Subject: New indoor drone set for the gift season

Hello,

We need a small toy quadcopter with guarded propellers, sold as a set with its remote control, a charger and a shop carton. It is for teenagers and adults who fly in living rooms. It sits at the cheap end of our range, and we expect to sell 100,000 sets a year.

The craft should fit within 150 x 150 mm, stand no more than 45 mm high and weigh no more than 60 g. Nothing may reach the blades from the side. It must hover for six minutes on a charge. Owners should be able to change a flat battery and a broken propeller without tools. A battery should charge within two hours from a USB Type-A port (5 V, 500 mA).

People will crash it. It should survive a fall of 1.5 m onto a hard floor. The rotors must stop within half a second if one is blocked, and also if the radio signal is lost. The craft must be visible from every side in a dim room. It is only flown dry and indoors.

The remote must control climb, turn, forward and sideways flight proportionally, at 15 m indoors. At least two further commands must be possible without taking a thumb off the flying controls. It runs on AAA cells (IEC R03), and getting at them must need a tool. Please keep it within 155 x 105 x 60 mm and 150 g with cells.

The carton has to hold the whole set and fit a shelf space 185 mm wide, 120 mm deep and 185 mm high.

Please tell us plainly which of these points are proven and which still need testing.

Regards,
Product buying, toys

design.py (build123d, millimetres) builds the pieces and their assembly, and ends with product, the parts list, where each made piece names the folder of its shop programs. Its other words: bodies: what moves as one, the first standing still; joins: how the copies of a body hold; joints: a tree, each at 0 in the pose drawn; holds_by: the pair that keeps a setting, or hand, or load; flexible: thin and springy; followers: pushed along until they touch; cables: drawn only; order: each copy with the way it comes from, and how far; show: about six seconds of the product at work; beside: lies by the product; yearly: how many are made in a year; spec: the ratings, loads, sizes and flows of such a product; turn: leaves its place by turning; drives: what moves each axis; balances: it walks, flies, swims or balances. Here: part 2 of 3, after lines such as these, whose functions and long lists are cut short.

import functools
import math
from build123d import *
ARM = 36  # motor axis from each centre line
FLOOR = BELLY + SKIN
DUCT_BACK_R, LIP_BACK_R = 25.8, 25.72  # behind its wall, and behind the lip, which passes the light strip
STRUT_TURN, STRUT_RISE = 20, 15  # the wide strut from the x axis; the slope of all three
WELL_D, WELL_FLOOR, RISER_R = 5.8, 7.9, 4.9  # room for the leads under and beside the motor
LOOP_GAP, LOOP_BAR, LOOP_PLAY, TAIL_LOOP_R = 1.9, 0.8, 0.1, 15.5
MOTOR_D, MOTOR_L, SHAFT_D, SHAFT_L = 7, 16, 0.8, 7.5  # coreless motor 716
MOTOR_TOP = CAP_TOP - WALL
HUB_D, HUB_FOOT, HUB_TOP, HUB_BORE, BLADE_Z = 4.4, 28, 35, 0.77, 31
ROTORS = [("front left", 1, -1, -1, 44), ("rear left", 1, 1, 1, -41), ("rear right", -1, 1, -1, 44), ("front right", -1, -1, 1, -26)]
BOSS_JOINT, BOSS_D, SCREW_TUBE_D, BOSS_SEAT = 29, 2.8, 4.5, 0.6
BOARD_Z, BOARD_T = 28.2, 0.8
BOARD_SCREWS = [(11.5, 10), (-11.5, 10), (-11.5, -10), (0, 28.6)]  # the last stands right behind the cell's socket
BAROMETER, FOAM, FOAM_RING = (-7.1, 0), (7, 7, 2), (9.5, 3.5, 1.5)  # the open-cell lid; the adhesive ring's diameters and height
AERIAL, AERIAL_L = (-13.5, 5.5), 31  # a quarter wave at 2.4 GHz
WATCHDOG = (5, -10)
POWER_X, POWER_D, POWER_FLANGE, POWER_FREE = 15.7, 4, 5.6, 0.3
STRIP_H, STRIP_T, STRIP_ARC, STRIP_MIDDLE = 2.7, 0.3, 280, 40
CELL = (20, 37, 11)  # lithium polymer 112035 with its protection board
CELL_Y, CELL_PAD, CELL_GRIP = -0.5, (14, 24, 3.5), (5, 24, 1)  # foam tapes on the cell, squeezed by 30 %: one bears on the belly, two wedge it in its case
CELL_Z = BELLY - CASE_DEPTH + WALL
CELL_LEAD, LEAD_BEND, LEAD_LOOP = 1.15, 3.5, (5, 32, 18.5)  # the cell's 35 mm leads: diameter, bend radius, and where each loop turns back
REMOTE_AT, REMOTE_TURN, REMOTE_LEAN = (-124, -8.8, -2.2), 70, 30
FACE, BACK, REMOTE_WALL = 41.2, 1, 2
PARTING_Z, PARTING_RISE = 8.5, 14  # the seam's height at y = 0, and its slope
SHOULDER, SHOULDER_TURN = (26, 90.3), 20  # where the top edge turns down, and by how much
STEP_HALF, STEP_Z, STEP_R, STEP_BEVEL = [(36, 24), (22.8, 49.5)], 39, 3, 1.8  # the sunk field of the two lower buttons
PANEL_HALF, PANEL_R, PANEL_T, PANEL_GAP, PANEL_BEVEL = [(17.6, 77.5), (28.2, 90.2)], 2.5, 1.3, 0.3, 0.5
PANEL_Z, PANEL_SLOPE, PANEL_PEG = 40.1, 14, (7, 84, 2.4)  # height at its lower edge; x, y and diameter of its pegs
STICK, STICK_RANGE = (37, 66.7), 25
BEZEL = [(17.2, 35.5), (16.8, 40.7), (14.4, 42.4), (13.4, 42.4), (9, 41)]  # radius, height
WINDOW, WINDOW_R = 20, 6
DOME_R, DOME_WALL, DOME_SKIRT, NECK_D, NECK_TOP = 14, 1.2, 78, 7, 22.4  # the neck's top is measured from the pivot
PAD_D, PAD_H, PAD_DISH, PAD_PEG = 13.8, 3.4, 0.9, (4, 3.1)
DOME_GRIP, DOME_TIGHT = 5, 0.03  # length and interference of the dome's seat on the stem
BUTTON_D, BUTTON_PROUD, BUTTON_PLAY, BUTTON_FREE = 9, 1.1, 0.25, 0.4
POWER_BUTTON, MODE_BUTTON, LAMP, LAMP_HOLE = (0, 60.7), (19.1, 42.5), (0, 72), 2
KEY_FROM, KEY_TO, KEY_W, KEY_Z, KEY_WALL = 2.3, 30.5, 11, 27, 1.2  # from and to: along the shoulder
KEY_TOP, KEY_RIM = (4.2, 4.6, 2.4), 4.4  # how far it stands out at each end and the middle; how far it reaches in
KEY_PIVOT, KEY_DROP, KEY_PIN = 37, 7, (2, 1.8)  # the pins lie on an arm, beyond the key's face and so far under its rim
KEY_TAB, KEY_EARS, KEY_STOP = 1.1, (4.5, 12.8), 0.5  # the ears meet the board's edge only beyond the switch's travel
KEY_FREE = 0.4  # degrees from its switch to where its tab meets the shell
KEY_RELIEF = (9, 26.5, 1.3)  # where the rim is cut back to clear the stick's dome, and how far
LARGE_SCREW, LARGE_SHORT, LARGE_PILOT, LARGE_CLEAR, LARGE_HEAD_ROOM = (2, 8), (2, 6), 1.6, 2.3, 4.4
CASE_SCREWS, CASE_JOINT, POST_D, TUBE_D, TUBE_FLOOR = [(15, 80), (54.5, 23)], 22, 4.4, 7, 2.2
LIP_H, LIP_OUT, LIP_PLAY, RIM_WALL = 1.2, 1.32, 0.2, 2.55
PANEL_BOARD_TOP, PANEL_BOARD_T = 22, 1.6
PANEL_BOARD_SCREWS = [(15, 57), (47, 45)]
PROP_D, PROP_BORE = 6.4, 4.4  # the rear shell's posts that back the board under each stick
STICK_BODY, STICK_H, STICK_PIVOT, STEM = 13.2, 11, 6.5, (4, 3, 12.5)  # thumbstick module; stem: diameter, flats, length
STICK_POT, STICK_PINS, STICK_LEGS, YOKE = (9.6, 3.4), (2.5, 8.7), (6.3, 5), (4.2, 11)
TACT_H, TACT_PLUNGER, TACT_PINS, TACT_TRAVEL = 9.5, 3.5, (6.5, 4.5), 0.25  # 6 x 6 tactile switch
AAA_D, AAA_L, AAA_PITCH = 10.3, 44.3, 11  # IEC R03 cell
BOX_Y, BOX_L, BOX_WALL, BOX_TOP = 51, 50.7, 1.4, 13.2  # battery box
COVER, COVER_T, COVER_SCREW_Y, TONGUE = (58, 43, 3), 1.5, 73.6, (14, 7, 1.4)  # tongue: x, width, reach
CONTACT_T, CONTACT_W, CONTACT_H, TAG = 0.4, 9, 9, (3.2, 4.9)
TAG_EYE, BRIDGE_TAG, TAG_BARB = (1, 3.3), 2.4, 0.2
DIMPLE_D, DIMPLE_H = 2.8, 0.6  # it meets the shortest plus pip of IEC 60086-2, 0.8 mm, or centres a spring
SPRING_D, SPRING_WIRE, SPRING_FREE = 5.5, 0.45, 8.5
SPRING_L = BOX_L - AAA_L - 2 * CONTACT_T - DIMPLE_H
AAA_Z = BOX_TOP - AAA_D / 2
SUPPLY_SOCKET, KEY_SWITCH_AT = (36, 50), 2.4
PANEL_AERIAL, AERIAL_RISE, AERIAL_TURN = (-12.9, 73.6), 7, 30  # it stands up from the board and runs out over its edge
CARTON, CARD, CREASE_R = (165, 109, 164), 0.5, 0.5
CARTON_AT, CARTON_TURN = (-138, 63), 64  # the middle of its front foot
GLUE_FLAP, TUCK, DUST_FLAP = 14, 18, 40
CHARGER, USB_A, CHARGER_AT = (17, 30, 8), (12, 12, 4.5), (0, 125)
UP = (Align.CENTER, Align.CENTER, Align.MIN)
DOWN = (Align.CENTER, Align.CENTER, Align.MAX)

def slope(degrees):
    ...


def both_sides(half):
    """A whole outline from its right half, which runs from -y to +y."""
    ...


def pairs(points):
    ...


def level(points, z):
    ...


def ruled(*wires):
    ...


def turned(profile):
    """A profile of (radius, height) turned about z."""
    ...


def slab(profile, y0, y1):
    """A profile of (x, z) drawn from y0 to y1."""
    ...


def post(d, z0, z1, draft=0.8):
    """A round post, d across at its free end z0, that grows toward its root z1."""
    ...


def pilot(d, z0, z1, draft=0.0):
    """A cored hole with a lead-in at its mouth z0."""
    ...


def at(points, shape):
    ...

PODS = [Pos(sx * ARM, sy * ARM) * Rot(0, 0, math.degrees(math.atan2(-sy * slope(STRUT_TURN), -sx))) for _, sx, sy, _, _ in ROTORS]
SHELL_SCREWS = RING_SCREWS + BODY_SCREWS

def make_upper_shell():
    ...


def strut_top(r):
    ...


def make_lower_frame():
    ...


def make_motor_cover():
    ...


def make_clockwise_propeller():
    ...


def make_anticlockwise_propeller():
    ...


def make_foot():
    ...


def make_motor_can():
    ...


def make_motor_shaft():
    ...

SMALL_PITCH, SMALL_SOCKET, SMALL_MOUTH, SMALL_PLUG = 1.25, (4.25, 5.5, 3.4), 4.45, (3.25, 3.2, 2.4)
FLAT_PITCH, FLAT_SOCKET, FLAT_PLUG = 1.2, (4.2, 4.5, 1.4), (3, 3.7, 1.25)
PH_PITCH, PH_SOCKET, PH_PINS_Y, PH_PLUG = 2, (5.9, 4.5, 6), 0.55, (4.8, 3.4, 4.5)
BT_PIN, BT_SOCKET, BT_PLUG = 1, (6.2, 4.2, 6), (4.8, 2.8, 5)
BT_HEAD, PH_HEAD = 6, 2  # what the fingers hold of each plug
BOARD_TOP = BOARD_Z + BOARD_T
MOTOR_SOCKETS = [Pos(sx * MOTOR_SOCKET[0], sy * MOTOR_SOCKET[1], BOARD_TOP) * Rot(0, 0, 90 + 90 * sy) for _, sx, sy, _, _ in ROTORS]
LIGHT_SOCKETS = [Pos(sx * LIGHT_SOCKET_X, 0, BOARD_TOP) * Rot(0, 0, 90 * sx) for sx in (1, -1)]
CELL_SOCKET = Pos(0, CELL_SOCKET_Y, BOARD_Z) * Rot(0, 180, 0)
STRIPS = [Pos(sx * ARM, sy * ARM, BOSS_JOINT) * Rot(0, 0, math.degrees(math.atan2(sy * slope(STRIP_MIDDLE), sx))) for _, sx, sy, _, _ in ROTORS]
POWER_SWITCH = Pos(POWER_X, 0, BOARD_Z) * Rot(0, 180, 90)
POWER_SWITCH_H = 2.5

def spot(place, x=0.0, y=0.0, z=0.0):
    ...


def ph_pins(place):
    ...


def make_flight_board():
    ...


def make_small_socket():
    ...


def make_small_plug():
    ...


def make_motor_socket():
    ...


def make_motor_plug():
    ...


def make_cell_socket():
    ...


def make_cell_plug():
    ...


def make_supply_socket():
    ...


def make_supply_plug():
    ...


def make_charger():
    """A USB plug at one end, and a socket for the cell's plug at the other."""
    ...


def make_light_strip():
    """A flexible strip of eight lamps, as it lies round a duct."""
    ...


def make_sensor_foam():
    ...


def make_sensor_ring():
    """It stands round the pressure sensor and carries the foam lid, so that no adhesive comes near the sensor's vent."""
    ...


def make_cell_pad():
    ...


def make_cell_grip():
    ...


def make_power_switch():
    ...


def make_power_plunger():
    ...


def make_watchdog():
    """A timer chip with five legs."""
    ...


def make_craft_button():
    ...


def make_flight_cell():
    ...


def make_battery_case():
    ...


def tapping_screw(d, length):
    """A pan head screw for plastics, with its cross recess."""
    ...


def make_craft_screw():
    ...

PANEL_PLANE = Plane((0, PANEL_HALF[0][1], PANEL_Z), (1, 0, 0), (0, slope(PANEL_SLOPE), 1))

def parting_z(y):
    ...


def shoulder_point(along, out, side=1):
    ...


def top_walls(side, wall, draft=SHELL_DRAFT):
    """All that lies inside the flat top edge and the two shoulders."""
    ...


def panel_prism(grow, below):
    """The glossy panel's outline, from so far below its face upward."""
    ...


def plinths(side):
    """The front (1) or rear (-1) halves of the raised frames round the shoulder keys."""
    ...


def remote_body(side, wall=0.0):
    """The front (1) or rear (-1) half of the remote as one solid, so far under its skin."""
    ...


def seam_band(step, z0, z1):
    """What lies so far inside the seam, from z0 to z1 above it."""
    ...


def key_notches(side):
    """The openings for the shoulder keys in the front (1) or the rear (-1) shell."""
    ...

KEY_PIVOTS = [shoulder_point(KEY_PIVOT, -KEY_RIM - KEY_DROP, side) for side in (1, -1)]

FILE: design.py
KEY_ARM = KEY_W / 2 + KEY_DROP * slope(1.5)  # half the arm's width at the pins
BUTTONS = [(*POWER_BUTTON, FACE), *[(x, y, STEP_Z) for x, y in pairs([MODE_BUTTON])]]


def dome_room():
    """The hollow under a stick's bezel."""
    return turned([(0, FACE - 8), (DOME_R + 1, FACE - 8), (DOME_R + 0.8, FACE - 2.2), (DOME_R - 0.8, FACE - 1), (WINDOW / 2 - 1, FACE - 1.8), (0, FACE - 1.8)])


def make_front_shell():
    key_face = KEY_Z + KEY_ARM + 0.15
    with BuildPart() as room:
        add(remote_body(1, REMOTE_WALL))
        add(at(pairs(CASE_SCREWS), post(POST_D, CASE_JOINT, FACE)), mode=Mode.SUBTRACT)  # screw posts
        add(at(pairs(PANEL_BOARD_SCREWS), post(POST_D, PANEL_BOARD_TOP, FACE)), mode=Mode.SUBTRACT)
        add(at(KEY_PIVOTS, post(POST_D, key_face, FACE)), mode=Mode.SUBTRACT)
    with BuildPart() as shell:
        add([remote_body(1), *plinths(1)])
        add(at(pairs([STICK]), turned([(0, BEZEL[0][1]), *BEZEL, (0, BEZEL[-1][1])])))
        add(room.part, mode=Mode.SUBTRACT)
        add(at([p for p in pairs(CASE_SCREWS) if parting_z(p[1]) > CASE_JOINT], post(POST_D, CASE_JOINT, PANEL_Z - 6)))
        add(at([p for p in pairs(PANEL_BOARD_SCREWS) if parting_z(p[1]) > PANEL_BOARD_TOP - 1], post(POST_D, PANEL_BOARD_TOP, PANEL_Z - 6)))
        add(rebate(), mode=Mode.SUBTRACT)
        add(key_notches(1), mode=Mode.SUBTRACT)
        add(at(pairs([STICK]), dome_room()), mode=Mode.SUBTRACT)
        with BuildSketch(Plane.XY.offset(FACE - 5)):
            with Locations(*pairs([STICK])):
                RectangleRounded(WINDOW, WINDOW, WINDOW_R)
            with Locations(LAMP):
                Circle(LAMP_HOLE / 2)
            with Locations(*pairs([PANEL_PEG[:2]])):
                Circle(PANEL_PEG[2] / 2 + 0.05)
        extrude(amount=7, mode=Mode.SUBTRACT)
        add(at(pairs([PANEL_PEG[:2]]), post(PANEL_PEG[2] + 0.1, FACE - 8, FACE - 5, 0)), mode=Mode.SUBTRACT)
        with Locations(*BUTTONS):
            CounterSinkHole(BUTTON_D / 2 + BUTTON_PLAY, BUTTON_D / 2 + 0.9, REMOTE_WALL + 0.5, 90)
        add(at(pairs(CASE_SCREWS + PANEL_BOARD_SCREWS), pilot(LARGE_PILOT, CASE_JOINT, CASE_JOINT + 9, 0.8)), mode=Mode.SUBTRACT)
        add(at(KEY_PIVOTS, pilot(KEY_PIN[0] + 0.2, key_face, key_face + KEY_PIN[1] + 0.1)), mode=Mode.SUBTRACT)
    return shell.part


def rebate():
    with BuildPart() as ring:
        add(seam_band(LIP_OUT, -1, LIP_H + 0.2))
        add(seam_band(REMOTE_WALL + 1, -2, LIP_H + 1), mode=Mode.SUBTRACT)
    return ring.part


def cover_outline(grow):
    with BuildSketch() as outline:
        with Locations((0, BOX_Y)):
            RectangleRounded(COVER[0] + 2 * grow, COVER[1] + 2 * grow, COVER[2] + grow)
        with Locations((0, COVER_SCREW_Y - 2)):
            SlotOverall(13 + 2 * grow, 9 + 2 * grow, rotation=90)
    return outline.sketch


def battery_room(wall=0.0):
    """The inside of the battery box, or its outside."""
    box = lambda more: [(x * (BOX_L / 2 + more), BOX_Y + y * (1.5 * AAA_PITCH + 0.1 + more)) for x, y in ((1, -1), (1, 1), (-1, 1), (-1, -1))]
    return ruled(level(box(wall + BOX_TOP * slope(0.6)), BACK + COVER_T), level(box(wall), BOX_TOP + wall))


CELL_ROWS = [BOX_Y + k * AAA_PITCH for k in (-1, 0, 1)]
CELL_WAYS = (1, -1, 1)  # the side of each cell's plus pole
TERMINALS = [(1, CELL_ROWS[0]), (-1, CELL_ROWS[2])]  # side and y: plus, minus
BRIDGES = [(-1, BOX_Y - AAA_PITCH / 2), (1, BOX_Y + AAA_PITCH / 2)]
TONGUE_Y = BOX_Y - COVER[1] / 2


@functools.cache
def rear_hollows():
    """All that is sunk into the remote's back: the cover's seat, the battery box and the screws' wells."""
    ledge, wall_x = BACK + COVER_T, BOX_L / 2
    contacts = [(*t, CONTACT_W) for t in TERMINALS] + [(*b, CONTACT_W + AAA_PITCH) for b in BRIDGES]
    with BuildPart() as box:
        add(battery_room())
        with Locations(*[(side * wall_x, y + end * (width + AAA_PITCH - CONTACT_W) / 2, BOX_TOP) for side, y, width in contacts for end in (1, -1)]):
            Box(2.6, 3.6, 3, align=DOWN, mode=Mode.SUBTRACT)  # guides that lap the contacts' edges
        with Locations(*[(0, y, BOX_TOP) for _, y in BRIDGES]):
            Box(30, 1.2, 2.4, align=DOWN, mode=Mode.SUBTRACT)  # ribs between the cells
        for side, y, width in contacts:
            with Locations((side * (wall_x - CONTACT_T / 2 - 0.05), y, BOX_TOP)):
                Box(CONTACT_T + 0.1, width + 0.2, 3.5, align=DOWN)
                Box(CONTACT_T + 0.1, TAG[0] + 0.1, BOX_WALL, align=UP)  # the tag's barbs bite into the ends of this slot
    with BuildPart() as hollows:
        with BuildSketch(Plane.XY.offset(BACK - 1)):
            add(cover_outline(0.2))
        extrude(amount=COVER_T + 1)
        add(box.part)
        add(at([(0, COVER_SCREW_Y)], post(TUBE_D + 0.4, ledge + 1.8, ledge)))
        add(at([(0, COVER_SCREW_Y)], pilot(LARGE_PILOT, ledge + 1.8, ledge + 7.4, 0.8)))
        with Locations(*[(x, TONGUE_Y + 1.55, ledge) for x in (TONGUE[0], -TONGUE[0])]):
            Box(TONGUE[1] + 0.4, 3.5, REMOTE_WALL - COVER_T, align=UP)
    return [hollows.part, *at(pairs(CASE_SCREWS), post(LARGE_HEAD_ROOM, CASE_JOINT - TUBE_FLOOR, BACK - 1))]


def make_rear_shell():
    ledge, key_face = BACK + COVER_T, KEY_Z - KEY_ARM - 0.15
    with BuildPart() as inner:
        with BuildSketch(Plane.XY.offset(ledge)):
            add(cover_outline(0.2 + BOX_WALL))
        extrude(amount=BOX_WALL)
        add(battery_room(BOX_WALL))
        add(at([(0, COVER_SCREW_Y)], post(TUBE_D + 2.6, ledge + 3.1, ledge)))
        add(at([(0, COVER_SCREW_Y)], post(POST_D, ledge + 8.6, ledge)))
        with Locations(*[(x, TONGUE_Y + 0.3, BACK + REMOTE_WALL) for x in (TONGUE[0], -TONGUE[0])]):
            Box(TONGUE[1] + 0.4, 6, 3, align=UP, mode=Mode.SUBTRACT)
    with BuildPart() as room:
        add(remote_body(-1, REMOTE_WALL))
        add([inner.part, *at(pairs(CASE_SCREWS), post(TUBE_D, CASE_JOINT + 0.8, BACK)), *at(KEY_PIVOTS, post(POST_D, key_face, BACK))], mode=Mode.SUBTRACT)
        under = PANEL_BOARD_TOP - PANEL_BOARD_T
        add(at(pairs([STICK]), post(PROP_D, under, BACK, 0.6) - pilot(PROP_BORE, under, BACK, 0.6)), mode=Mode.SUBTRACT)
    with BuildPart() as lip:
        add(seam_band(LIP_OUT + LIP_PLAY, 0, LIP_H))
        add(seam_band(RIM_WALL - 0.02, -1, LIP_H + 1), mode=Mode.SUBTRACT)
    with BuildPart() as shell:
        add([remote_body(-1), *plinths(-1)])
        add(room.part, mode=Mode.SUBTRACT)
        add(lip.part)
        add(at([p for p in pairs(CASE_SCREWS) if parting_z(p[1]) < CASE_JOINT], post(TUBE_D, CASE_JOINT + 0.8, PARTING_Z + 2)))
        add(key_notches(-1), mode=Mode.SUBTRACT)
        add(rear_hollows(), mode=Mode.SUBTRACT)
        add(at(pairs(CASE_SCREWS), post(POST_D + 0.2, CASE_JOINT, CASE_JOINT + 1, 12)), mode=Mode.SUBTRACT)  # seats for the front shell's posts
        with Locations(*[(x, y, CASE_JOINT) for x, y in pairs(CASE_SCREWS)]):
            Cylinder(LARGE_CLEAR / 2, TUBE_FLOOR, align=DOWN, mode=Mode.SUBTRACT)
        add(at(KEY_PIVOTS, pilot(KEY_PIN[0] + 0.25, key_face, key_face - KEY_PIN[1] - 8, 0.8)), mode=Mode.SUBTRACT)
    return shell.part


def make_battery_cover():
    inside, toe = BACK + COVER_T, BACK + REMOTE_WALL + 0.1
    tongue = [(0, inside), (1.4, inside), (1.4, toe + 0.6), (0.9, toe + 1.1), (-TONGUE[2], toe + 1.1), (-TONGUE[2], toe + 0.3), (0.5 - TONGUE[2], toe), (0, toe)]
    with BuildPart() as cover:
        with BuildSketch(Plane.XY.offset(BACK)):
            add(cover_outline(0))
        extrude(amount=COVER_T)
        add(at([(0, COVER_SCREW_Y)], post(TUBE_D, inside + 1.8, inside)))
        with Locations(*[Pos(x, TONGUE_Y) * Rot(0, 0, 90) for x in (TONGUE[0], -TONGUE[0])]):
            add(slab(tongue, -TONGUE[1] / 2, TONGUE[1] / 2))
        with Locations(Plane((0, COVER_SCREW_Y, BACK), z_dir=(0, 0, -1))):
            CounterBoreHole(LARGE_CLEAR / 2, LARGE_HEAD_ROOM / 2, 1.9)
    return cover.part


def make_gloss_panel():
    with BuildPart() as panel:
        add(panel_prism(0, PANEL_T))
        split(bisect_by=PANEL_PLANE, keep=Keep.BOTTOM)
        add(top_walls(1, 0), mode=Mode.INTERSECT)
        chamfer(panel.faces().sort_by(Axis(PANEL_PLANE.origin, PANEL_PLANE.z_dir))[-1].edges(), PANEL_BEVEL)
        x, y, d = PANEL_PEG
        root = PANEL_Z - (y - PANEL_HALF[0][1]) * slope(PANEL_SLOPE) - PANEL_T / 2
        add(at(pairs([(x, y)]), post(d - 0.25, root - 2.8, root, 2.5)))  # pegs
    return panel.part


# ======== The remote's controls
def stem_section(less=0.0):
    with BuildSketch() as section:
        Circle((STEM[0] - less) / 2)
        Rectangle(STEM[1] - less, STEM[0], mode=Mode.INTERSECT)
    return section.sketch


def make_stick_dome():
    """The origin is the stick's pivot."""
    inner, rim = DOME_R - DOME_WALL, DOME_R * math.cos(math.radians(DOME_SKIRT))
    with BuildPart() as dome:
        Sphere(DOME_R)
        Sphere(inner, mode=Mode.SUBTRACT)
        split(bisect_by=Plane.XY.offset(rim))
        add(post(NECK_D - 0.2, NECK_TOP, DOME_R - 1))
        add(post(NECK_D - 0.4, STEM[2] - DOME_GRIP - 0.3, DOME_R - 1))
        for depth, less in ((0, DOME_TIGHT), (DOME_GRIP, DOME_TIGHT), (DOME_GRIP + 0.3, -0.5)):  # press fit on the module's flatted stem
            with BuildSketch(Plane.XY.offset(STEM[2] - depth)):
                add(stem_section(less))
        loft(ruled=True, mode=Mode.SUBTRACT)
        add(pilot(PAD_PEG[0], NECK_TOP, NECK_TOP - PAD_PEG[1]), mode=Mode.SUBTRACT)
        add(post(PAD_PEG[0] - 0.2, STEM[2] + 1.4, NECK_TOP - PAD_PEG[1], 0.9), mode=Mode.SUBTRACT)
    return dome.part


def make_thumb_pad():
    r, peg = PAD_D / 2, PAD_PEG[0] / 2 - 0.05
    with BuildPart() as pad:
        with BuildSketch(Plane.XZ):
            with BuildLine():
                Polyline((0, PAD_H - PAD_DISH), (0, 1), (0.9, 1), (1, -PAD_PEG[1]), (peg - 0.3, -PAD_PEG[1]), (peg, 0.5 - PAD_PEG[1]), (peg, 0), (NECK_D / 2, 0),
                         (NECK_D / 2 + 0.2, 1.1), (r - 1.5, 1.3), (r - 1.3, 0), (r, 0), (r, PAD_H - 0.9))
                RadiusArc((r, PAD_H - 0.9), (r - 0.9, PAD_H), -0.9)
                TangentArc((0, PAD_H - PAD_DISH), (r - 0.9, PAD_H), tangent=(1, 0))
            make_face()
        revolve(axis=Axis.Z)
        with BuildSketch(Plane.XY.offset(PAD_H - PAD_DISH)):
            with PolarLocations(r - 2.4, 4):
                SlotOverall(2.2, 0.7)
        extrude(amount=PAD_DISH + 0.1)  # four ribs for the thumb
    return pad.part


# The remote's board and what it carries
def stick_pins():
    """The pins of the two potentiometers, then the frame's legs."""
    pitch, out = STICK_PINS
    return [(k * pitch, -out) for k in (-1, 0, 1)] + [(-out, k * pitch) for k in (-1, 0, 1)] + pairs([STICK_LEGS, (STICK_LEGS[0], -STICK_LEGS[1])])


def stick_gate(h):
    """How far the stem reaches to the side, so high above the pivot."""
    return STEM[0] / 2 / math.cos(math.radians(STICK_RANGE)) + h * slope(STICK_RANGE) + 0.03


def make_stick_yoke():
    with BuildPart() as yoke:
        Cylinder(*YOKE, rotation=(0, 90, 0))
        Sphere(3.05, mode=Mode.SUBTRACT)
        add(slab([(-stick_gate(0), 0), (stick_gate(0), 0), (stick_gate(5), 5), (-stick_gate(5), 5)], -STEM[0] / 2 - 0.05, STEM[0] / 2 + 0.05), mode=Mode.SUBTRACT)
    return yoke.part


def make_stick_module():
    with BuildPart() as module:
        Box(STICK_BODY, STICK_BODY, STICK_H, align=UP)
        with PolarLocations((STICK_BODY + STICK_POT[1]) / 2, 2, 180, 180):
            Box(STICK_POT[1], STICK_POT[0], STICK_H - 0.5, align=UP)
        with Locations((0, 0, STICK_PIVOT)):
            Cylinder(YOKE[0] + 0.05, YOKE[1] + 0.1, rotation=(0, 90, 0), mode=Mode.SUBTRACT)
            with Locations((0, 0, 2.5)):
                Box(2 * stick_gate(4.5), 2 * stick_gate(4.5), 3, align=UP, mode=Mode.SUBTRACT)
        with Locations(*stick_pins()):
            Cylinder(0.3, 3, align=DOWN)
    return module.part


def make_stick_lever():
    with BuildPart() as lever:
        with BuildSketch(Plane.XY.offset(STEM[2])):
            add(stem_section())
        extrude(amount=-6)
        chamfer(lever.edges().group_by(Axis.Z)[-1], 0.3)
        Cylinder(STEM[0] / 2, STEM[2] - 6, align=UP)
        Sphere(3)
    return lever.part


def face_button(face):
    """The origin lies in the shell's face; the stem is pressed onto the switch's plunger."""
    r, flange, seat = BUTTON_D / 2, -REMOTE_WALL - BUTTON_FREE, PANEL_BOARD_TOP + TACT_H - face
    bore, tube, roof = TACT_PLUNGER / 2 - 0.028, TACT_PLUNGER / 2 + 1.05, BUTTON_PROUD - 1.5
    with BuildPart() as button:
        with BuildSketch(Plane.XZ):
            with BuildLine():
                Polyline((0, BUTTON_PROUD - 0.3), (0, roof), (bore - 0.5, roof), (bore - 0.4, seat), (bore, seat), (bore, seat - 2.2), (bore + 0.2, seat - 2.5),
                         (tube - 0.1, seat - 2.5), (tube, roof - 1), (r - 1.05, roof - 1), (r - 1, flange - 1.2), (r + 1.2, flange - 1.2), (r + 1.2, flange),
                         (r, flange), (r, BUTTON_PROUD - 0.7))
                RadiusArc((r, BUTTON_PROUD - 0.7), (r - 0.7, BUTTON_PROUD), -0.7)
                TangentArc((0, BUTTON_PROUD - 0.3), (r - 0.7, BUTTON_PROUD), tangent=(1, 0))
            make_face()
        revolve(axis=Axis.Z)
    return button.part


def make_power_button():
    return face_button(FACE)


def make_mode_button():
    return face_button(STEP_Z)


def tact_pins():
    return pairs([(TACT_PINS[0] / 2, TACT_PINS[1] / 2), (TACT_PINS[0] / 2, -TACT_PINS[1] / 2)])


def make_button_switch():
    with BuildPart() as body:
        Box(6, 6, 3.5, align=UP)
        with Locations(*[(x, y, 1.3) for x, y in tact_pins()]):
            Box(0.6, 0.7, 4.6, align=DOWN)
        with Locations((0, 0, 2.5 - TACT_TRAVEL)):
            Cylinder(TACT_PLUNGER / 2 + 0.05, 2, align=UP, mode=Mode.SUBTRACT)
    return body.part


def make_button_plunger():
    with BuildPart() as plunger:
        with Locations((0, 0, TACT_H)):
            Cylinder(TACT_PLUNGER / 2, TACT_H - 2.5, align=DOWN)
        chamfer(plunger.edges().group_by(Axis.Z)[-1], 0.15)
    return plunger.part


def key_body(wall=0.0):
    """A shoulder key in its own frame: x along the shoulder, and z out of it from the key's rim."""
    x0, x1, half = KEY_FROM + wall, KEY_TO - wall, KEY_W / 2 - wall
    tops = [KEY_RIM + top - wall for top in KEY_TOP]
    with BuildPart() as key:
        with BuildSketch(Plane.XZ) as side:
            with BuildLine():
                Polyline((x0 + 0.3, tops[0]), (x0, 0), (x1, 0), (x1 - 0.3, tops[2]))
                ThreePointArc((x1 - 0.3, tops[2]), ((x0 + x1) / 2, tops[1]), (x0 + 0.3, tops[0]))
            make_face()
            fillet(side.vertices().filter_by_position(Axis.Y, 1, 20), 3 - wall)
        extrude(amount=half + 1, both=True)
        with BuildSketch(Plane.YZ):
            Polygon((-half, 0), (half, 0), (half - 10 * slope(1.5), 10), (10 * slope(1.5) - half, 10), align=None)
        extrude(amount=40, both=True, mode=Mode.INTERSECT)
        fillet([e for e in key.edges() if e.center().Z > 1 and e.bounding_box().size.Y < 1], 1.6 - wall)
    return key.part


def key_arm(wall=0.0):
    """The channel that leads from the key's outer end to its pins, or the room in it."""
    end, half = KEY_PIVOT + 1.2 - 2.6 * wall, KEY_W / 2 - wall
    lean = lambda z: half - z * slope(1.5)
    knee, top = KEY_TO + 1.2 - 0.4 * wall, KEY_TAB - wall
    with BuildPart() as arm:
        add(slab([(KEY_RELIEF[1], -KEY_DROP - 1), (end + 0.1, -KEY_DROP - 1), (end, top - 1.1 * (end - knee)), (knee, top), (KEY_RELIEF[1], top + wall)], -KEY_W, KEY_W))
        add(Rot(0, 0, 90) * slab(both_sides([(lean(z), z) for z in (-KEY_DROP - 1, KEY_TAB)]), -50, 0), mode=Mode.INTERSECT)
    return arm.part


def key_underside():
    """All that lies under the key's rim and its arm."""
    start, end, depth = KEY_RELIEF
    return slab([(-20, 0), (start, 0), (start + 2.5, depth), (end - 2.5, depth), (end, 0), (KEY_PIVOT - 2.5, -KEY_DROP), (60, -KEY_DROP), (60, -30), (-20, -30)], -30, 30)


def make_shoulder_key():
    with BuildPart() as key:
        add([key_body(), key_arm()])  # the arm
        with Locations((KEY_FROM - 0.5, 0)):
            Box(2.2, KEY_W - 1.2, KEY_TAB, align=UP)  # the tab that stops on the shell
        with Locations((KEY_FROM + KEY_EARS[0] / 2 - 0.1, 0)):
            Box(*KEY_EARS, KEY_TAB, align=UP)
        add([key_body(KEY_WALL), key_arm(KEY_WALL), key_underside()], mode=Mode.SUBTRACT)
        with Locations((KEY_PIVOT, 0, -KEY_DROP)):
            Cylinder(KEY_PIN[0] / 2, 2 * (KEY_ARM + KEY_PIN[1]), rotation=(90, 0, 0))  # pins
    return key.part


KEY_FRAMES = [Pos(side * SHOULDER[0], SHOULDER[1]) * Rot(0, 0, -side * SHOULDER_TURN) for side in (1, -1)]
KEY_PLACES = [frame * Pos(0, -KEY_RIM, KEY_Z) * Rot(-90, 0, 90 - 90 * side) for frame, side in zip(KEY_FRAMES, (1, -1))]
KEY_SWITCH_TIP, KEY_SWITCH_PEGS = 2.75, 2.75
KEY_SWITCHES = [frame * Pos(side * KEY_SWITCH_AT, -KEY_RIM - KEY_SWITCH_TIP, PANEL_BOARD_TOP) for frame, side in zip(KEY_FRAMES, (1, -1))]
SUPPLY_PLACE = Pos(*SUPPLY_SOCKET, PANEL_BOARD_TOP - PANEL_BOARD_T) * Rot(0, 180, 0)
PANEL_BOARD_HALF = [(49, 36), (52, 39), (52, 69), shoulder_point(23, -KEY_RIM - KEY_STOP), shoulder_point(-2.6, -KEY_RIM - KEY_STOP), (20.5, 75.5)]
LAMP_PITCH = 2.54


def make_key_switch():
    with BuildPart() as body:
        Box(4.7, 3.5, 1.65, align=UP)
        with Locations((0, KEY_SWITCH_TIP - 0.9 - TACT_TRAVEL, 0.85)):
            Box(2.7, 2.2, 1.1, mode=Mode.SUBTRACT)
        with GridLocations(0, KEY_SWITCH_PEGS, 1, 2):
            Cylinder(0.33, 0.5, align=DOWN)  # pegs that lead the push into the board
    return body.part


def make_key_plunger():
    with BuildPart() as plunger:
        with Locations((0, KEY_SWITCH_TIP - 1, 0.85)):
            Box(2.6, 2, 1)
    return plunger.part


def make_lamp():
    top = FACE - REMOTE_WALL - 1.1 - PANEL_BOARD_TOP
    with BuildPart() as lamp:
        Cylinder(2, top - 4.3, align=UP)
        Cylinder(1.5, top, align=UP)
        fillet(lamp.edges().group_by(Axis.Z)[-1], 1.4)
        with GridLocations(LAMP_PITCH, 0, 2, 1):
            Cylinder(0.3, 3, align=DOWN)
    return lamp.part


def make_remote_board():
    """It lies in the remote's frame in x and y."""
    with BuildPart() as board:
        with BuildSketch():
            Polygon(*both_sides(PANEL_BOARD_HALF), align=None)
            with Locations(*pairs(PANEL_BOARD_SCREWS)):
                Circle(LARGE_CLEAR / 2, mode=Mode.SUBTRACT)
            with Locations(*pairs([STICK])):
                with Locations(*stick_pins()):
                    Circle(0.5, mode=Mode.SUBTRACT)
            with Locations(*[b[:2] for b in BUTTONS]):
                with Locations(*tact_pins()):
                    Circle(0.55, mode=Mode.SUBTRACT)
            with Locations(LAMP):
                with GridLocations(LAMP_PITCH, 0, 2, 1):
                    Circle(0.45, mode=Mode.SUBTRACT)
            with Locations(*ph_pins(SUPPLY_PLACE)):
                Circle(0.375, mode=Mode.SUBTRACT)
            with Locations(*[tuple(spot(place, 0, end * KEY_SWITCH_PEGS / 2)[:2]) for place in KEY_SWITCHES for end in (1, -1)]):
                Circle(0.375, mode=Mode.SUBTRACT)
            with Locations(PANEL_AERIAL):
                Circle(0.25, mode=Mode.SUBTRACT)
        extrude(amount=PANEL_BOARD_T)
    return board.part


# The battery box's contacts and cells
def contact_outline(width, tag):
    """Corners (x, y, radius) of a contact; its tag points to +y from the edge that lies on the box's roof."""
    half = [(width / 2, -CONTACT_H, 1), (width / 2, 0, 0.4), (TAG[0] / 2, 0, 0), (TAG[0] / 2, 0.5, 0), (TAG[0] / 2 + TAG_BARB, 0.6, 0), (TAG[0] / 2, 1.3, 0),
            (TAG[0] / 2, tag, 0.6)]
    return half + [(-x, y, r) for x, y, r in half[::-1]]


def contact_dimples(width):
    """One on the axis of each cell that a contact meets."""
    return [(x, AAA_Z - BOX_TOP) for x in sorted({(CONTACT_W - width) / 2, (width - CONTACT_W) / 2})]


def contact(width, tag):
    corners = contact_outline(width, tag)
    with BuildPart() as plate:
        with BuildSketch() as flat:
            Polygon(*[c[:2] for c in corners], align=None)
            for x, y, r in corners:
                if r:
                    fillet(flat.vertices().sort_by_distance((x, y, 0))[0], r)
            if tag > TAG_EYE[1]:
                with Locations((0, TAG_EYE[1])):
                    Circle(TAG_EYE[0] / 2, mode=Mode.SUBTRACT)  # the eye for the wire
        extrude(amount=CONTACT_T)
        for z, mode in ((CONTACT_T, Mode.ADD), (0, Mode.SUBTRACT)):
            with Locations(*[(x, y, z) for x, y in contact_dimples(width)]):
                Cone(DIMPLE_D / 2 + DIMPLE_H, DIMPLE_D / 2, DIMPLE_H, align=UP, mode=mode)
    return plate.part


def make_terminal_contact():
    return contact(CONTACT_W, TAG[1])


def make_bridge_contact():
    return contact(CONTACT_W + AAA_PITCH, BRIDGE_TAG)


def make_contact_spring():
    # the room that the coil takes as fitted
    with BuildPart() as spring:
        Cylinder(SPRING_D / 2, SPRING_L, align=UP)
        Cylinder(SPRING_D / 2 - SPRING_WIRE, SPRING_L, align=UP, mode=Mode.SUBTRACT)
    return spring.part


def make_aaa_cell():
    with BuildPart() as cell:
        Cylinder(AAA_D / 2, AAA_L - 1.2, align=UP)
        chamfer(cell.edges().filter_by(GeomType.CIRCLE), 0.4)
        Cylinder(1.85, AAA_L, align=UP)
    return cell.part


def make_case_screw():
    return tapping_screw(*LARGE_SCREW)


def make_short_screw():
    return tapping_screw(*LARGE_SHORT)


# ======== Carton: one blank with a tucked lid at each end
def carton_folds():
    """Each run of card as (plane, corners of its middle line, from, to along the plane's normal)."""
    (w, d, h), t, edge = CARTON, CARD, CARD + CREASE_R
    x, y0, y1, lap = w / 2 - t / 2, t / 2, d - t / 2, t + 0.1
    low, high = 2 * edge, h - 2 * edge
    dust = [(Plane.XZ, [(s * x, start), (s * x, z), (s * (x - DUST_FLAP), z)], edge + 1 - d, -edge - 1) for s in (1, -1) for start, z in ((low, t / 2 + lap), (high, h - t / 2 - lap))]
    return [
        (Plane.XY, [(x - edge, y1), (-x, y1), (-x, y0), (x, y0), (x, y1 - lap - edge + t / 2)], low, high),
        (Plane.XY, [(x, y1 - lap - edge), (x, y1 - lap), (x - GLUE_FLAP, y1 - lap)], low, high - TUCK),
        (Plane.YZ, [(y0, high), (y0, h - t / 2), (y1 - lap, h - t / 2), (y1 - lap, h - TUCK)], edge + t - w / 2, w / 2 - edge - t),
        (Plane.YZ, [(y1, low), (y1, t / 2), (y0 + lap, t / 2), (y0 + lap, TUCK)], edge + t - w / 2, w / 2 - edge - t),
        *dust,
    ]


def make_carton():
    with BuildPart() as carton:
        for plane, corners, start, end in carton_folds():
            with BuildSketch(plane.offset(start)):
                with BuildLine():
                    FilletPolyline(*corners, radius=CREASE_R + CARD / 2)
                trace(line_width=CARD)
            extrude(amount=end - start, dir=plane.z_dir)
    return carton.part


# ======== Assembly
REMOTE = Pos(*REMOTE_AT) * Rot(0, 0, REMOTE_TURN) * Rot(90 - REMOTE_LEAN, 0, 0)
CARTON_PLACE = Pos(*CARTON_AT) * Rot(0, 0, CARTON_TURN)
FROM_BEHIND = Rot(180, 0, 0)
MOTORS = [pod * Pos(0, 0, MOTOR_TOP) for pod in PODS]
BLADES = [Pos(sx * ARM, sy * ARM, BLADE_Z) * Rot(0, 0, angle) for _, sx, sy, _, angle in ROTORS]
STICK_PLACES = [REMOTE * Pos(x, y, PANEL_BOARD_TOP) for x, y in pairs([STICK])]
PIVOTS = [place * Pos(0, 0, STICK_PIVOT) for place in STICK_PLACES]
SWITCH_PLACES = [REMOTE * Pos(x, y, PANEL_BOARD_TOP) for x, y, _ in BUTTONS]
contact_place = lambda side, y: REMOTE * Plane((side * BOX_L / 2, y, BOX_TOP), (0, -side, 0), (-side, 0, 0)).location
ROW_PLACES = [REMOTE * Pos(-way * (BOX_L / 2 - CONTACT_T), y, AAA_Z) * Rot(0, 90 * way, 0) for y, way in zip(CELL_ROWS, CELL_WAYS)]

if __name__ == "__main__":
    motor, shaft, motor_cover, foot, cell_grip = make_motor_can(), make_motor_shaft(), make_motor_cover(), make_foot(), make_cell_grip()
    clockwise, anticlockwise = make_clockwise_propeller(), make_anticlockwise_propeller()
    motor_socket, motor_plug, small_socket, small_plug = make_motor_socket(), make_motor_plug(), make_small_socket(), make_small_plug()
    strip, craft_screw, case_screw, short_screw = make_light_strip(), make_craft_screw(), make_case_screw(), make_short_screw()
    module, yoke, lever, dome, pad = make_stick_module(), make_stick_yoke(), make_stick_lever(), make_stick_dome(), make_thumb_pad()
    switch, plunger, mode_button = make_button_switch(), make_button_plunger(), make_mode_button()
    key, key_switch, key_plunger = make_shoulder_key(), make_key_switch(), make_key_plunger()
    terminal, bridge, spring, aaa = make_terminal_contact(), make_bridge_contact(), make_contact_spring(), make_aaa_cell()
    assembly = Compound(children=[
        Location() * make_lower_frame(),  # Lower frame-1
        Location() * make_upper_shell(),  # Upper shell-1
        *[place * motor for place in MOTORS[0::2]],  # Motor
        *[place * shaft for place in MOTORS[0::2]],  # Motor shaft
        *[place * motor for place in MOTORS[1::2]],  # Anticlockwise motor
        *[place * shaft for place in MOTORS[1::2]],  # Anticlockwise motor shaft

        *[pod * motor_cover for pod in PODS],  # Motor cover
        *[pod * foot for pod in PODS],  # Foot
        *[place * clockwise for place in BLADES[0::2]],  # Clockwise propeller
        *[place * anticlockwise for place in BLADES[1::2]],  # Anticlockwise propeller
        Pos(0, 0, BOARD_Z) * make_flight_board(),  # Flight board-1
        Pos(*BAROMETER, BOARD_TOP) * make_sensor_ring(),  # Sensor ring-1
        Pos(*BAROMETER, BOARD_TOP + FOAM_RING[2]) * make_sensor_foam(),  # Sensor foam-1
        *[place * motor_socket for place in MOTOR_SOCKETS],  # Motor socket
        *[place * motor_plug for place in MOTOR_SOCKETS],  # Motor plug
        *[place * small_socket for place in LIGHT_SOCKETS],  # Lead socket
        *[place * small_plug for place in LIGHT_SOCKETS],  # Lead plug
        CELL_SOCKET * make_cell_socket(),  # Cell socket-1
        CELL_SOCKET * make_cell_plug(),  # Cell plug-1
        POWER_SWITCH * make_power_switch(),  # Power switch-1
        POWER_SWITCH * make_power_plunger(),  # Power switch plunger-1
        Pos(*WATCHDOG, BOARD_TOP) * make_watchdog(),  # Watchdog-1
        Pos(POWER_X, 0, FLOOR) * make_craft_button(),  # Craft button-1
        *[place * strip for place in STRIPS],  # Light strip
        Pos(0, CELL_Y, CELL_Z) * make_flight_cell(),  # Flight cell-1
        Pos(0, CELL_Y, CELL_Z + CELL[2]) * make_cell_pad(),  # Cell pad-1
        *[Pos(side * CELL[0] / 2, CELL_Y, CELL_Z + CELL[2] / 2) * Rot(0, 90 * side, 0) * cell_grip for side in (1, -1)],  # Cell grip
        Location() * make_battery_case(),  # Battery case-1
        *[Pos(x, y, BOSS_JOINT - 1) * FROM_BEHIND * craft_screw for x, y in SHELL_SCREWS],  # Craft screw
        *[Pos(x, y, BOARD_TOP) * craft_screw for x, y in BOARD_SCREWS],  # Craft screw
        REMOTE * make_front_shell(),  # Front shell-1
        REMOTE * make_rear_shell(),  # Rear shell-1
        REMOTE * make_gloss_panel(),  # Gloss panel-1
        REMOTE * Pos(0, 0, PANEL_BOARD_TOP - PANEL_BOARD_T) * make_remote_board(),  # Remote board-1
        *[place * module for place in STICK_PLACES],  # Stick module
        *[place * yoke for place in PIVOTS],  # Stick yoke
        *[place * lever for place in PIVOTS],  # Stick lever
        *[place * dome for place in PIVOTS],  # Stick dome
        *[place * Pos(0, 0, NECK_TOP) * pad for place in PIVOTS],  # Thumb pad
        *[place * switch for place in SWITCH_PLACES],  # Button switch
        *[place * plunger for place in SWITCH_PLACES],  # Button plunger
        REMOTE * Pos(*BUTTONS[0]) * make_power_button(),  # Power button-1
        *[REMOTE * Pos(*place) * mode_button for place in BUTTONS[1:]],  # Mode button
        *[REMOTE * place * key for place in KEY_PLACES],  # Shoulder key
        *[REMOTE * place * key_switch for place in KEY_SWITCHES],  # Key switch
        *[REMOTE * place * key_plunger for place in KEY_SWITCHES],  # Key plunger
        REMOTE * Pos(*LAMP, PANEL_BOARD_TOP) * make_lamp(),  # Indicator lamp-1
        REMOTE * SUPPLY_PLACE * make_supply_socket(),  # Supply socket-1
        REMOTE * SUPPLY_PLACE * make_supply_plug(),  # Supply plug-1
        *[contact_place(*end) * terminal for end in TERMINALS],  # Terminal contact
        *[contact_place(*end) * bridge for end in BRIDGES],  # Bridge contact
        *[place * spring for place in ROW_PLACES],  # Contact spring
        *[place * Pos(0, 0, SPRING_L) * aaa for place in ROW_PLACES],  # AAA cell
        REMOTE * make_battery_cover(),  # Battery cover-1
        *[REMOTE * Pos(x, y, CASE_JOINT - TUBE_FLOOR) * FROM_BEHIND * case_screw for x, y in pairs(CASE_SCREWS)],  # Case screw
        *[REMOTE * Pos(x, y, PANEL_BOARD_TOP - PANEL_BOARD_T) * FROM_BEHIND * short_screw for x, y in pairs(PANEL_BOARD_SCREWS)],  # Short screw
        REMOTE * Pos(0, COVER_SCREW_Y, BACK + 1.9) * FROM_BEHIND * short_screw,  # Short screw
        CARTON_PLACE * make_carton(),  # Carton-1
        CARTON_PLACE * Pos(*CHARGER_AT) * make_charger(),  # USB charger-1
    ])


def way(place, x=0.0, y=0.0, z=0.0):
    """A direction of a place's frame in the product's."""
    return [round(v, 6) for v in ((place * Pos(x, y, z)).position - place.position).normalized()]


def copies(name, count, first=1):
    return [f"{name}-{k}" for k in range(first, first + count)]


def joined(these, those, how):
    return [[a, b, how] for a, b in zip(these, those * len(these) if len(those) == 1 else those)]


def wire(d, colour, *stations):
    """A lead through (place, point, direction) stations."""
    return {"d": d, "finish": f"{colour} plastic", "through": [["frame", spot(place, *p), way(place, *v)] for place, p, v in stations]}


def motor_lead(k, pole):
    """AWG 28; the colours tell the motor's hand, and red or white is plus."""
    pod, socket, y, rise = PODS[k], MOTOR_SOCKETS[k], 0.3 * pole, (1, 0, slope(STRUT_RISE))
    back, bend, turn = MOTOR_TOP - MOTOR_L, 1.9, RISER_R - 0.6
    along = lambda r: (pod, (r, y, strut_top(r) - 0.6), rise)
    colour = (("white", "black"), ("red", "blue"))[ROTORS[k][3] < 0][pole < 0]
    return wire(0.58, colour, (pod, (turn - 2 * bend, y, back), (0, 0, -1)), (pod, (turn - bend, y, back - bend), (1, 0, 0)), (pod, (turn, y, back), (0, 0, 1)),
                (pod, (turn, y, 20.8), (0, 0, 1)), along(6.7), along(TAIL_LOOP_R), along(DUCT_BACK_R + 1),
                (socket, (-pole * FLAT_PITCH / 2, -FLAT_SOCKET[1] / 2, 0.9), (0, 1, 0)))


def light_lead(k, pole):
    _, sx, sy, _, _ = ROTORS[k]
    end = STRIPS[k] * Rot(0, 0, -sx * sy * STRIP_ARC / 2)
    return wire(0.5, "red" if pole > 0 else "black",
                (LIGHT_SOCKETS[sx < 0], (-pole * SMALL_PITCH / 2, -SMALL_MOUTH - 0.9, SMALL_SOCKET[2] / 2 + 0.3 * pole), (0, -1, 0)),
                (end, (DUCT_BACK_R + STRIP_T + 0.1, 0, STRIP_H / 2 + 0.35 + 0.45 * pole), (0, sx * sy, 0)))


def cell_lead(pole):
    """It is folded once in the case's tail, so that the plug can be worked with the case held 25 mm off the belly."""
    x, y, z = spot(CELL_SOCKET, -pole * PH_PITCH / 2, 0, BT_SOCKET[2] + BT_HEAD)
    (out, turn, high), low = LEAD_LOOP, z - LEAD_BEND
    out = math.copysign(out, x)
    return wire(CELL_LEAD, "red" if pole > 0 else "black", *[(Location(), p, v) for p, v in (
        ((out, CELL_Y + CELL[1] / 2, high), (0, 1, 0)), ((out, turn, high), (0, 1, 0)), (((out + x) / 2, turn + LEAD_BEND, (high + low) / 2), (x - out, 0, low - high)),
        ((x, turn, low), (0, -1, 0)), ((x, y + LEAD_BEND, low), (0, -1, 0)), ((x, y, z), (0, 0, 1)))])


def supply_lead(pole):
    """Both leads are long enough to lay the rear shell beside the front one."""
    side, y = TERMINALS[pole < 0]
    x, y1, z = spot(SUPPLY_PLACE, -pole * PH_PITCH / 2, 0, PH_SOCKET[2] + 2)
    eye, run, bend = BOX_TOP + TAG_EYE[1], y1 - 8 * pole, 4
    slack = [(0, y, -1, 0), (-bend, y - bend, 0, -1), (0, y - 2 * bend, 1, 0), (BOX_L / 2, y - 2 * bend, 1, 0)] if side > 0 else [(BOX_L / 2, y, 1, 0)]
    return wire(0.8, "red" if pole > 0 else "black", (REMOTE, (side * BOX_L / 2, y, eye), (-side, 0, 0)), *[(REMOTE, (a, b, eye), (u, v, 0)) for a, b, u, v in slack],
                (REMOTE, (x, run, z - 1), (0, 0, -1)), (REMOTE, (x, y1 - bend * pole, z - 1 - bend), (0, pole, 0)), (REMOTE, (x, y1, z), (0, 0, 1)))


def aerial(pad, rise):
    """It leaves a board along -z and runs along x, clear of the board's copper."""
    bend = 1.8
    upright = [(pad, (0, 0, -z), (0, 0, -1)) for z in sorted({0, rise - bend})]
    return wire(0.5, "grey", *upright, (pad, (bend, 0, -rise), (1, 0, 0)), (pad, (AERIAL_L - rise + 0.8, 0, -rise), (1, 0, 0)))


ACROSS, UPWARD, OUT, BEHIND = way(REMOTE, x=1), way(REMOTE, y=1), way(REMOTE, z=1), way(REMOTE, z=-1)
PROPELLERS = ["Clockwise propeller-1", "Anticlockwise propeller-1", "Clockwise propeller-2", "Anticlockwise propeller-2"]
MOTOR_CANS = ["Motor-1", "Anticlockwise motor-1", "Motor-2", "Anticlockwise motor-2"]
MOTOR_SHAFTS = [can.replace("-", " shaft-") for can in MOTOR_CANS]
ROTOR_NAMES = [f"{name} rotor" for name, *_ in ROTORS]
FACE_BUTTONS = {"power button": "Power button-1", "right button": "Mode button-1", "left button": "Mode button-2"}
HANDS = ("right", "left")
KEY_SWING = math.degrees(TACT_TRAVEL / (KEY_PIVOT - KEY_FROM + 1.2))
MOTOR = "coreless motor 7 x 16, {}, shaft 0.8, 3.7 V, 19000 rpm/V, 0.63 ohm, leads AWG 28"
THUMBSTICK = "thumbstick module 13 x 13, two 10 kohm potentiometers, spring centred"
BUTTON_SWITCH = "tactile switch 6 x 6 x 9.5, through-hole, 1.6 N"
KEY_SWITCH = "tactile switch 4.7 x 3.5 x 1.65, side push, surface mount with locating pegs, 1.6 N"
CRAFT_SWITCH = "tactile switch 4.2 x 3.2 x 2.5, surface mount, 1.6 N"
WHITE, BLACK = "#f0eff0 plastic", "#2b2a30 plastic"
made = lambda folder, material, finish: {"folder": folder, "material": material, "finish": finish}
bought = lambda name, material, finish, grams: {"bought": name, "material": material, "finish": finish, "grams": grams}
put = lambda these, source, travel: {"put": these, "from": source, "travel": travel}
ABOVE, BELOW = [0, 0, 1], [0, 0, -1]

product = {
    "name": "Toy quadcopter with enclosed propellers, remote and carton",
    "yearly": 100000,
    "pieces": {
        "Lower frame": made("lower_frame", "PP", WHITE),
        "Upper shell": made("upper_shell", "PP", WHITE),
        "Motor cover": made("motor_cover", "PP", WHITE),
        "Foot": made("foot", "TPE", "black rubber"),
        "Clockwise propeller": made("clockwise_propeller", "PP", "#d8d5d2 plastic"),
        "Anticlockwise propeller": made("anticlockwise_propeller", "PP", "#d8d5d2 plastic"),
        "Flight board": made("flight_board", "FR4", "green"),
        "Sensor foam": made("sensor_foam", "foam", "black foam"),
        "Sensor ring": made("sensor_ring", "foam", "black foam"),
        "Cell pad": made("cell_pad", "foam", "black foam"),
        "Cell grip": made("cell_grip", "foam", "black foam"),
        "Craft button": made("craft_button", "PP", WHITE),
        "Battery case": made("battery_case", "PP", WHITE),
        # The brushes of each hand of motor are set for its sense.
        "Motor": bought(MOTOR.format("clockwise"), "steel, nickel plated", "nickel", 2.48),
        "Motor shaft": bought(MOTOR.format("clockwise"), "stainless steel", "steel", 0.08),
        "Anticlockwise motor": bought(MOTOR.format("anticlockwise"), "steel, nickel plated", "nickel", 2.48),
        "Anticlockwise motor shaft": bought(MOTOR.format("anticlockwise"), "stainless steel", "steel", 0.08),
        "Motor socket": bought("board socket Pico-EZmate 1.2 mm, 2 poles, surface mount, 3 A", "PA6", "black plastic", 0.03),
        "Motor plug": bought("crimp plug Pico-EZmate 1.2 mm, 2 poles, keyed, 3 A on AWG 28", "PA6", "black plastic", 0.02),
        "Lead socket": bought("board socket PicoBlade 1.25 mm, 2 poles, side entry, 2 A", "PA6", "ivory plastic", 0.07),
        "Lead plug": bought("crimp plug PicoBlade 1.25 mm, 2 poles, keyed, 2 A", "PA6", "ivory plastic", 0.04),
        "Cell socket": bought("board socket BT2.0, 2 poles, top entry, 9 A", "PA6", "white plastic", 0.25),
        "Cell plug": bought("solder plug BT2.0 with ribbed grip, 2 poles, keyed, 9 A", "PA6", "white plastic", 0.35),
        "Supply socket": bought("board socket PH 2.0 mm, 2 poles, top entry", "PA6", "ivory plastic", 0.13),
        "Supply plug": bought("crimp plug PH 2.0 mm, 2 poles, keyed", "PA6", "ivory plastic", 0.1),
        "Power switch": bought(CRAFT_SWITCH, "PA6", "steel", 0.05),
        "Power switch plunger": bought(CRAFT_SWITCH, "PA6", "black plastic", 0.01),
        "Watchdog": bought("watchdog timer SOT-23-5, 0.1 s, 3 V", "epoxy", "black plastic", 0.02),
        "Light strip": {**bought("flexible LED strip 2.7 x 126, 8 lamps with resistors, 3.7 V 0.15 W", "polyimide", "white plastic", 0.25), "flexible": True},
        "Flight cell": bought("lithium polymer pouch cell 112035, 3.7 V, 550 mAh, 25 C, with protection board", "foil pouch, lithium polymer", "silver foil", 13.4),
        "USB charger": bought("USB charger for one lithium cell, 5 V in, 4.2 V 450 mA constant current and voltage out, BT2.0 socket", "ABS", "black plastic", 5),
        "Craft screw": {"bought": "TAPPING 1.4x4"},
        "Front shell": made("front_shell", "ABS", BLACK),
        "Rear shell": made("rear_shell", "ABS", BLACK),
        "Gloss panel": made("gloss_panel", "ABS", "#4a4a52 gloss plastic"),
        "Battery cover": made("battery_cover", "ABS", BLACK),
        "Stick dome": made("stick_dome", "ABS", "black gloss plastic"),
        "Thumb pad": made("thumb_pad", "ABS", BLACK),
        "Power button": made("power_button", "ABS", BLACK),
        "Mode button": made("mode_button", "ABS", BLACK),
        "Shoulder key": made("shoulder_key", "ABS", BLACK),
        "Remote board": made("remote_board", "FR4", "blue"),
        "Terminal contact": made("terminal_contact", "steel DC01", "nickel"),
        "Bridge contact": made("bridge_contact", "steel DC01", "nickel"),
        "Contact spring": made("contact_spring", "spring steel", "nickel"),
        "Stick module": bought(THUMBSTICK, "steel and acetal", "steel", 3.5),
        "Stick yoke": bought(THUMBSTICK, "acetal", "white plastic", 0.5),
        "Stick lever": bought(THUMBSTICK, "acetal", "black plastic", 0.4),
        "Button switch": bought(BUTTON_SWITCH, "PA6", "black plastic", 0.25),
        "Button plunger": bought(BUTTON_SWITCH, "acetal", "grey plastic", 0.09),
        "Key switch": bought(KEY_SWITCH, "PA6", "steel", 0.05),
        "Key plunger": bought(KEY_SWITCH, "PA6", "black plastic", 0.01),
        "Indicator lamp": bought("red LED 3 mm on a spacer, 2 V 10 mA", "epoxy", "#6a1418 plastic", 0.25),
        "AAA cell": {"bought": "CELL AAA", "grams": 11.5},
        "Case screw": {"bought": "TAPPING 2x8"},
        "Short screw": {"bought": "TAPPING 2x6"},
        "Carton": made("carton", "card", "#ece8e8 card"),
    },
    "bodies": {
        "frame": [],
        **{name: [shaft, prop] for name, shaft, prop in zip(ROTOR_NAMES, MOTOR_SHAFTS, PROPELLERS)},
        "craft button": ["Craft button-1"],
        "craft plunger": ["Power switch plunger-1"],
        **{f"{hand} yoke": [f"Stick yoke-{k}"] for k, hand in enumerate(HANDS, 1)},
        **{f"{hand} stick": [f"Stick lever-{k}", f"Stick dome-{k}", f"Thumb pad-{k}"] for k, hand in enumerate(HANDS, 1)},
        **{name: [cap, f"Button plunger-{k}"] for k, (name, cap) in enumerate(FACE_BUTTONS.items(), 1)},
        **{f"{hand} key": [f"Shoulder key-{k}"] for k, hand in enumerate(HANDS, 1)},
        **{f"{hand} plunger": [f"Key plunger-{k}"] for k, hand in enumerate(HANDS, 1)},
    },
    "joins": [
        *joined(MOTOR_CANS + copies("Foot", 4), ["Lower frame-1"], "press"),
        *joined(copies("Motor cover", 4) + ["Battery case-1"], ["Lower frame-1"], "snap"),
        *joined(PROPELLERS, MOTOR_SHAFTS, "press"),
        *joined(copies("Motor socket", 4) + copies("Lead socket", 2) + ["Cell socket-1", "Power switch-1", "Watchdog-1"], ["Flight board-1"], "solder"),
        # The plugs are pushed in by hand and pull out again
        *[[f"{kind} plug-{k}", f"{kind} socket-{k}", "press"] for kind, count in (("Motor", 4), ("Lead", 2), ("Cell", 1), ("Supply", 1)) for k in range(1, count + 1)],
        *joined(["Flight board-1", "Sensor foam-1"], ["Sensor ring-1"], "glue"),
        *joined(["Cell pad-1", *copies("Cell grip", 2)], ["Flight cell-1"], "glue"),
        ["Gloss panel-1", "Front shell-1", "glue"],
        *joined(copies("Stick module", 2) + copies("Button switch", 3) + copies("Key switch", 2) + ["Indicator lamp-1", "Supply socket-1"], ["Remote board-1"], "solder"),
        *joined(copies("Stick dome", 2), copies("Stick lever", 2), "press"),
        *joined(copies("Thumb pad", 2), copies("Stick dome", 2), "glue"),
        *joined(list(FACE_BUTTONS.values()), copies("Button plunger", 3), "press"),
        *joined(copies("Terminal contact", 2) + copies("Bridge contact", 2), ["Rear shell-1"], "press"),
        *joined(copies("Contact spring", 3), ["Bridge contact-1", "Bridge contact-2", "Terminal contact-2"], "solder"),
    ],
    "joints": [
        *[{"name": name, "type": "hinge", "on": "frame", "moves": name, "at": spot(motor), "axis": [0, 0, rotor[3]]} for name, motor, rotor in zip(ROTOR_NAMES, MOTORS, ROTORS)],
        {"name": "craft button", "type": "slide", "on": "frame", "moves": "craft button", "at": [POWER_X, 0, FLOOR], "axis": ABOVE, "range": [0, POWER_FREE + TACT_TRAVEL], "holds_by": "hand"},
        {"name": "craft plunger", "type": "slide", "on": "frame", "moves": "craft plunger", "at": spot(POWER_SWITCH, z=POWER_SWITCH_H), "axis": ABOVE, "range": [0, TACT_TRAVEL]},
        # Springs in the modules centre the sticks. The windows' round corners stop both axes together at about 21 degrees
        *[{"name": name, "type": "hinge", "on": on, "moves": moves, "at": spot(pivot), "axis": axis, "range": [-STICK_RANGE, STICK_RANGE], "holds_by": "hand"}
          for hand, pivot, (ahead, aside) in zip(HANDS, PIVOTS, (("pitch", "bank"), ("throttle", "yaw")))
          for name, on, moves, axis in ((ahead, "frame", f"{hand} yoke", way(REMOTE, x=-1)), (aside, f"{hand} yoke", f"{hand} stick", UPWARD))],
        *[{"name": name, "type": "slide", "on": "frame", "moves": name, "at": spot(REMOTE, *place), "axis": BEHIND, "range": [0, TACT_TRAVEL], "holds_by": "hand"}
          for name, place in zip(FACE_BUTTONS, BUTTONS)],
        # The switch's spring returns a key; beyond that it has free play up to its tab's stop.
        *[{"name": f"{hand} key", "type": "hinge", "on": "frame", "moves": f"{hand} key", "at": spot(REMOTE * place, KEY_PIVOT, 0, -KEY_DROP), "axis": way(REMOTE * place, y=-1),
           "range": [-KEY_FREE, KEY_SWING], "holds_by": "hand"} for hand, place in zip(HANDS, KEY_PLACES)],
        *[{"name": f"{hand} plunger", "type": "slide", "on": "frame", "moves": f"{hand} plunger", "at": spot(REMOTE * place, 0, KEY_SWITCH_TIP, 0.85),
           "axis": way(REMOTE * place, y=-1), "range": [0, TACT_TRAVEL]} for hand, place in zip(HANDS, KEY_SWITCHES)],
    ],
    "followers": [
        {"joint": "craft plunger", "between": ["Power switch plunger-1", "Craft button-1"], "toward": -1},
        *[{"joint": f"{hand} plunger", "between": [f"Key plunger-{k}", f"Shoulder key-{k}"], "toward": -1} for k, hand in enumerate(HANDS, 1)],
    ],
    # From a cell at 3.7 V, through 0.07 ohm in the cell and 0.11 ohm in each branch, a rotor reaches 29000 rpm at 2.15 A and lifts 20 gf:
    # all four lift 1.5 times 53 g, and 1.35 times with warm windings. At 53 g it hovers at 23600 rpm and 0.64 mN m. The peak is that of the current limit.
    "drives": [{"joint": name, "by": [can, shaft], "rated": 0.0007, "peak": 0.001, "speed": 29000 * 6, "brake": False} for name, can, shaft in zip(ROTOR_NAMES, MOTOR_CANS, MOTOR_SHAFTS)],
    "balances": True,
    # Rails of the craft:
    #   VBAT  flight cell, 3.7 V, 4.4 A in hover at 53 g and 9 A at most, by its leads and Cell plug-1; between flights that plug goes into the USB charger
    #   +3V   regulator on the flight board, 3.0 V, 40 mA: controller, watchdog, radio, inertial and pressure sensors, all on the board
    # Motors: VBAT, each through its own MOSFET (5 A), flywheel diode and 30 milliohm shunt, by a pair of leads to Motor plug-1 to -4. No brakes or encoders.
    # The controller reads each shunt and holds its motor to 2.2 A, also at the start; a rotor that stays at that limit at low duty for 0.2 s is blocked, and all four are cut.
    # Light strips: VBAT, 40 mA each, through one MOSFET, by a pair of leads each to Lead plug-1 (left) and -2 (right).
    # Rails of the remote:
    #   VCELL three AAA cells, 4.5 V, 60 mA, by two leads to Supply plug-1, then through a diode and the power MOSFET: buzzer and regulator
    #   +3V3  regulator, 3.3 V, 30 mA: controller, radio, lamp, the sticks' potentiometers and five switches, all on the board
    # The power button turns that MOSFET on and the controller holds it; after a long press or ten idle minutes it lets go, and only leakage flows.
    # Stop: the remote's power button, the craft's button or a lost signal makes the controller drop all four gates; the cell's own board cuts a short or a flat cell.
    # Watchdog-1 resets the craft's controller 0.1 s after its last pulse; a resistor from each gate to ground then holds its motor off.
    "cables": [
        *[lead(k, pole) for lead in (motor_lead, light_lead) for k in range(4) for pole in (1, -1)],
        *[lead(pole) for lead in (cell_lead, supply_lead) for pole in (1, -1)],
        # The aerials end free.
        aerial(Pos(*AERIAL, BOARD_Z) * Rot(0, 0, 180), 1.8),
        aerial(REMOTE * Pos(*PANEL_AERIAL, PANEL_BOARD_TOP) * Rot(0, 0, AERIAL_TURN) * FROM_BEHIND, AERIAL_RISE),
    ],
    "order": [
        {"put": ["Lower frame-1"]},
        *[put([can, shaft], ABOVE, 30) for can, shaft in zip(MOTOR_CANS, MOTOR_SHAFTS)],
        put(copies("Motor cover", 4), ABOVE, 20),
        put(copies("Foot", 4), BELOW, 10),
        put(["Craft button-1"], ABOVE, 15),
        {"group": "flight board", "steps": [
            {"put": ["Flight board-1"]},
            put(copies("Motor socket", 4) + copies("Lead socket", 2) + ["Watchdog-1"], ABOVE, 8),
            put(["Cell socket-1"], BELOW, 8),
            put(["Power switch-1", "Power switch plunger-1"], BELOW, 8),
            put(["Sensor ring-1"], ABOVE, 8),
            put(["Sensor foam-1"], ABOVE, 8),
        ]},
        put(["@flight board"], ABOVE, 20),
        put(copies("Craft screw", 4, 9), ABOVE, 12),
        put(copies("Light strip", 4), ABOVE, 12),
        put(copies("Motor plug", 4), ABOVE, 10),
        *[{"put": [f"Lead plug-{k}"], "path": [[3.5 * v for v in way(place, y=-1)], [0, 0, 10]]} for k, place in enumerate(LIGHT_SOCKETS, 1)],
        put(["Upper shell-1"], ABOVE, 20),
        put(copies("Craft screw", 8), BELOW, 30),
        put(PROPELLERS, ABOVE, 15),
        {"group": "battery", "steps": [
            {"put": ["Flight cell-1"]},
            put(["Cell pad-1"], ABOVE, 10),
            *[put([f"Cell grip-{k}"], [side, 0, 0], 10) for k, side in ((1, 1), (2, -1))],
            put(["Battery case-1"], BELOW, 20),
        ]},
        put(["Cell plug-1"], BELOW, 10),  # on its leads, with the battery held under the belly
        put(["@battery"], BELOW, 20),
        put(["Carton-1"], ABOVE, 50),
        put(["USB charger-1"], ABOVE, 20),
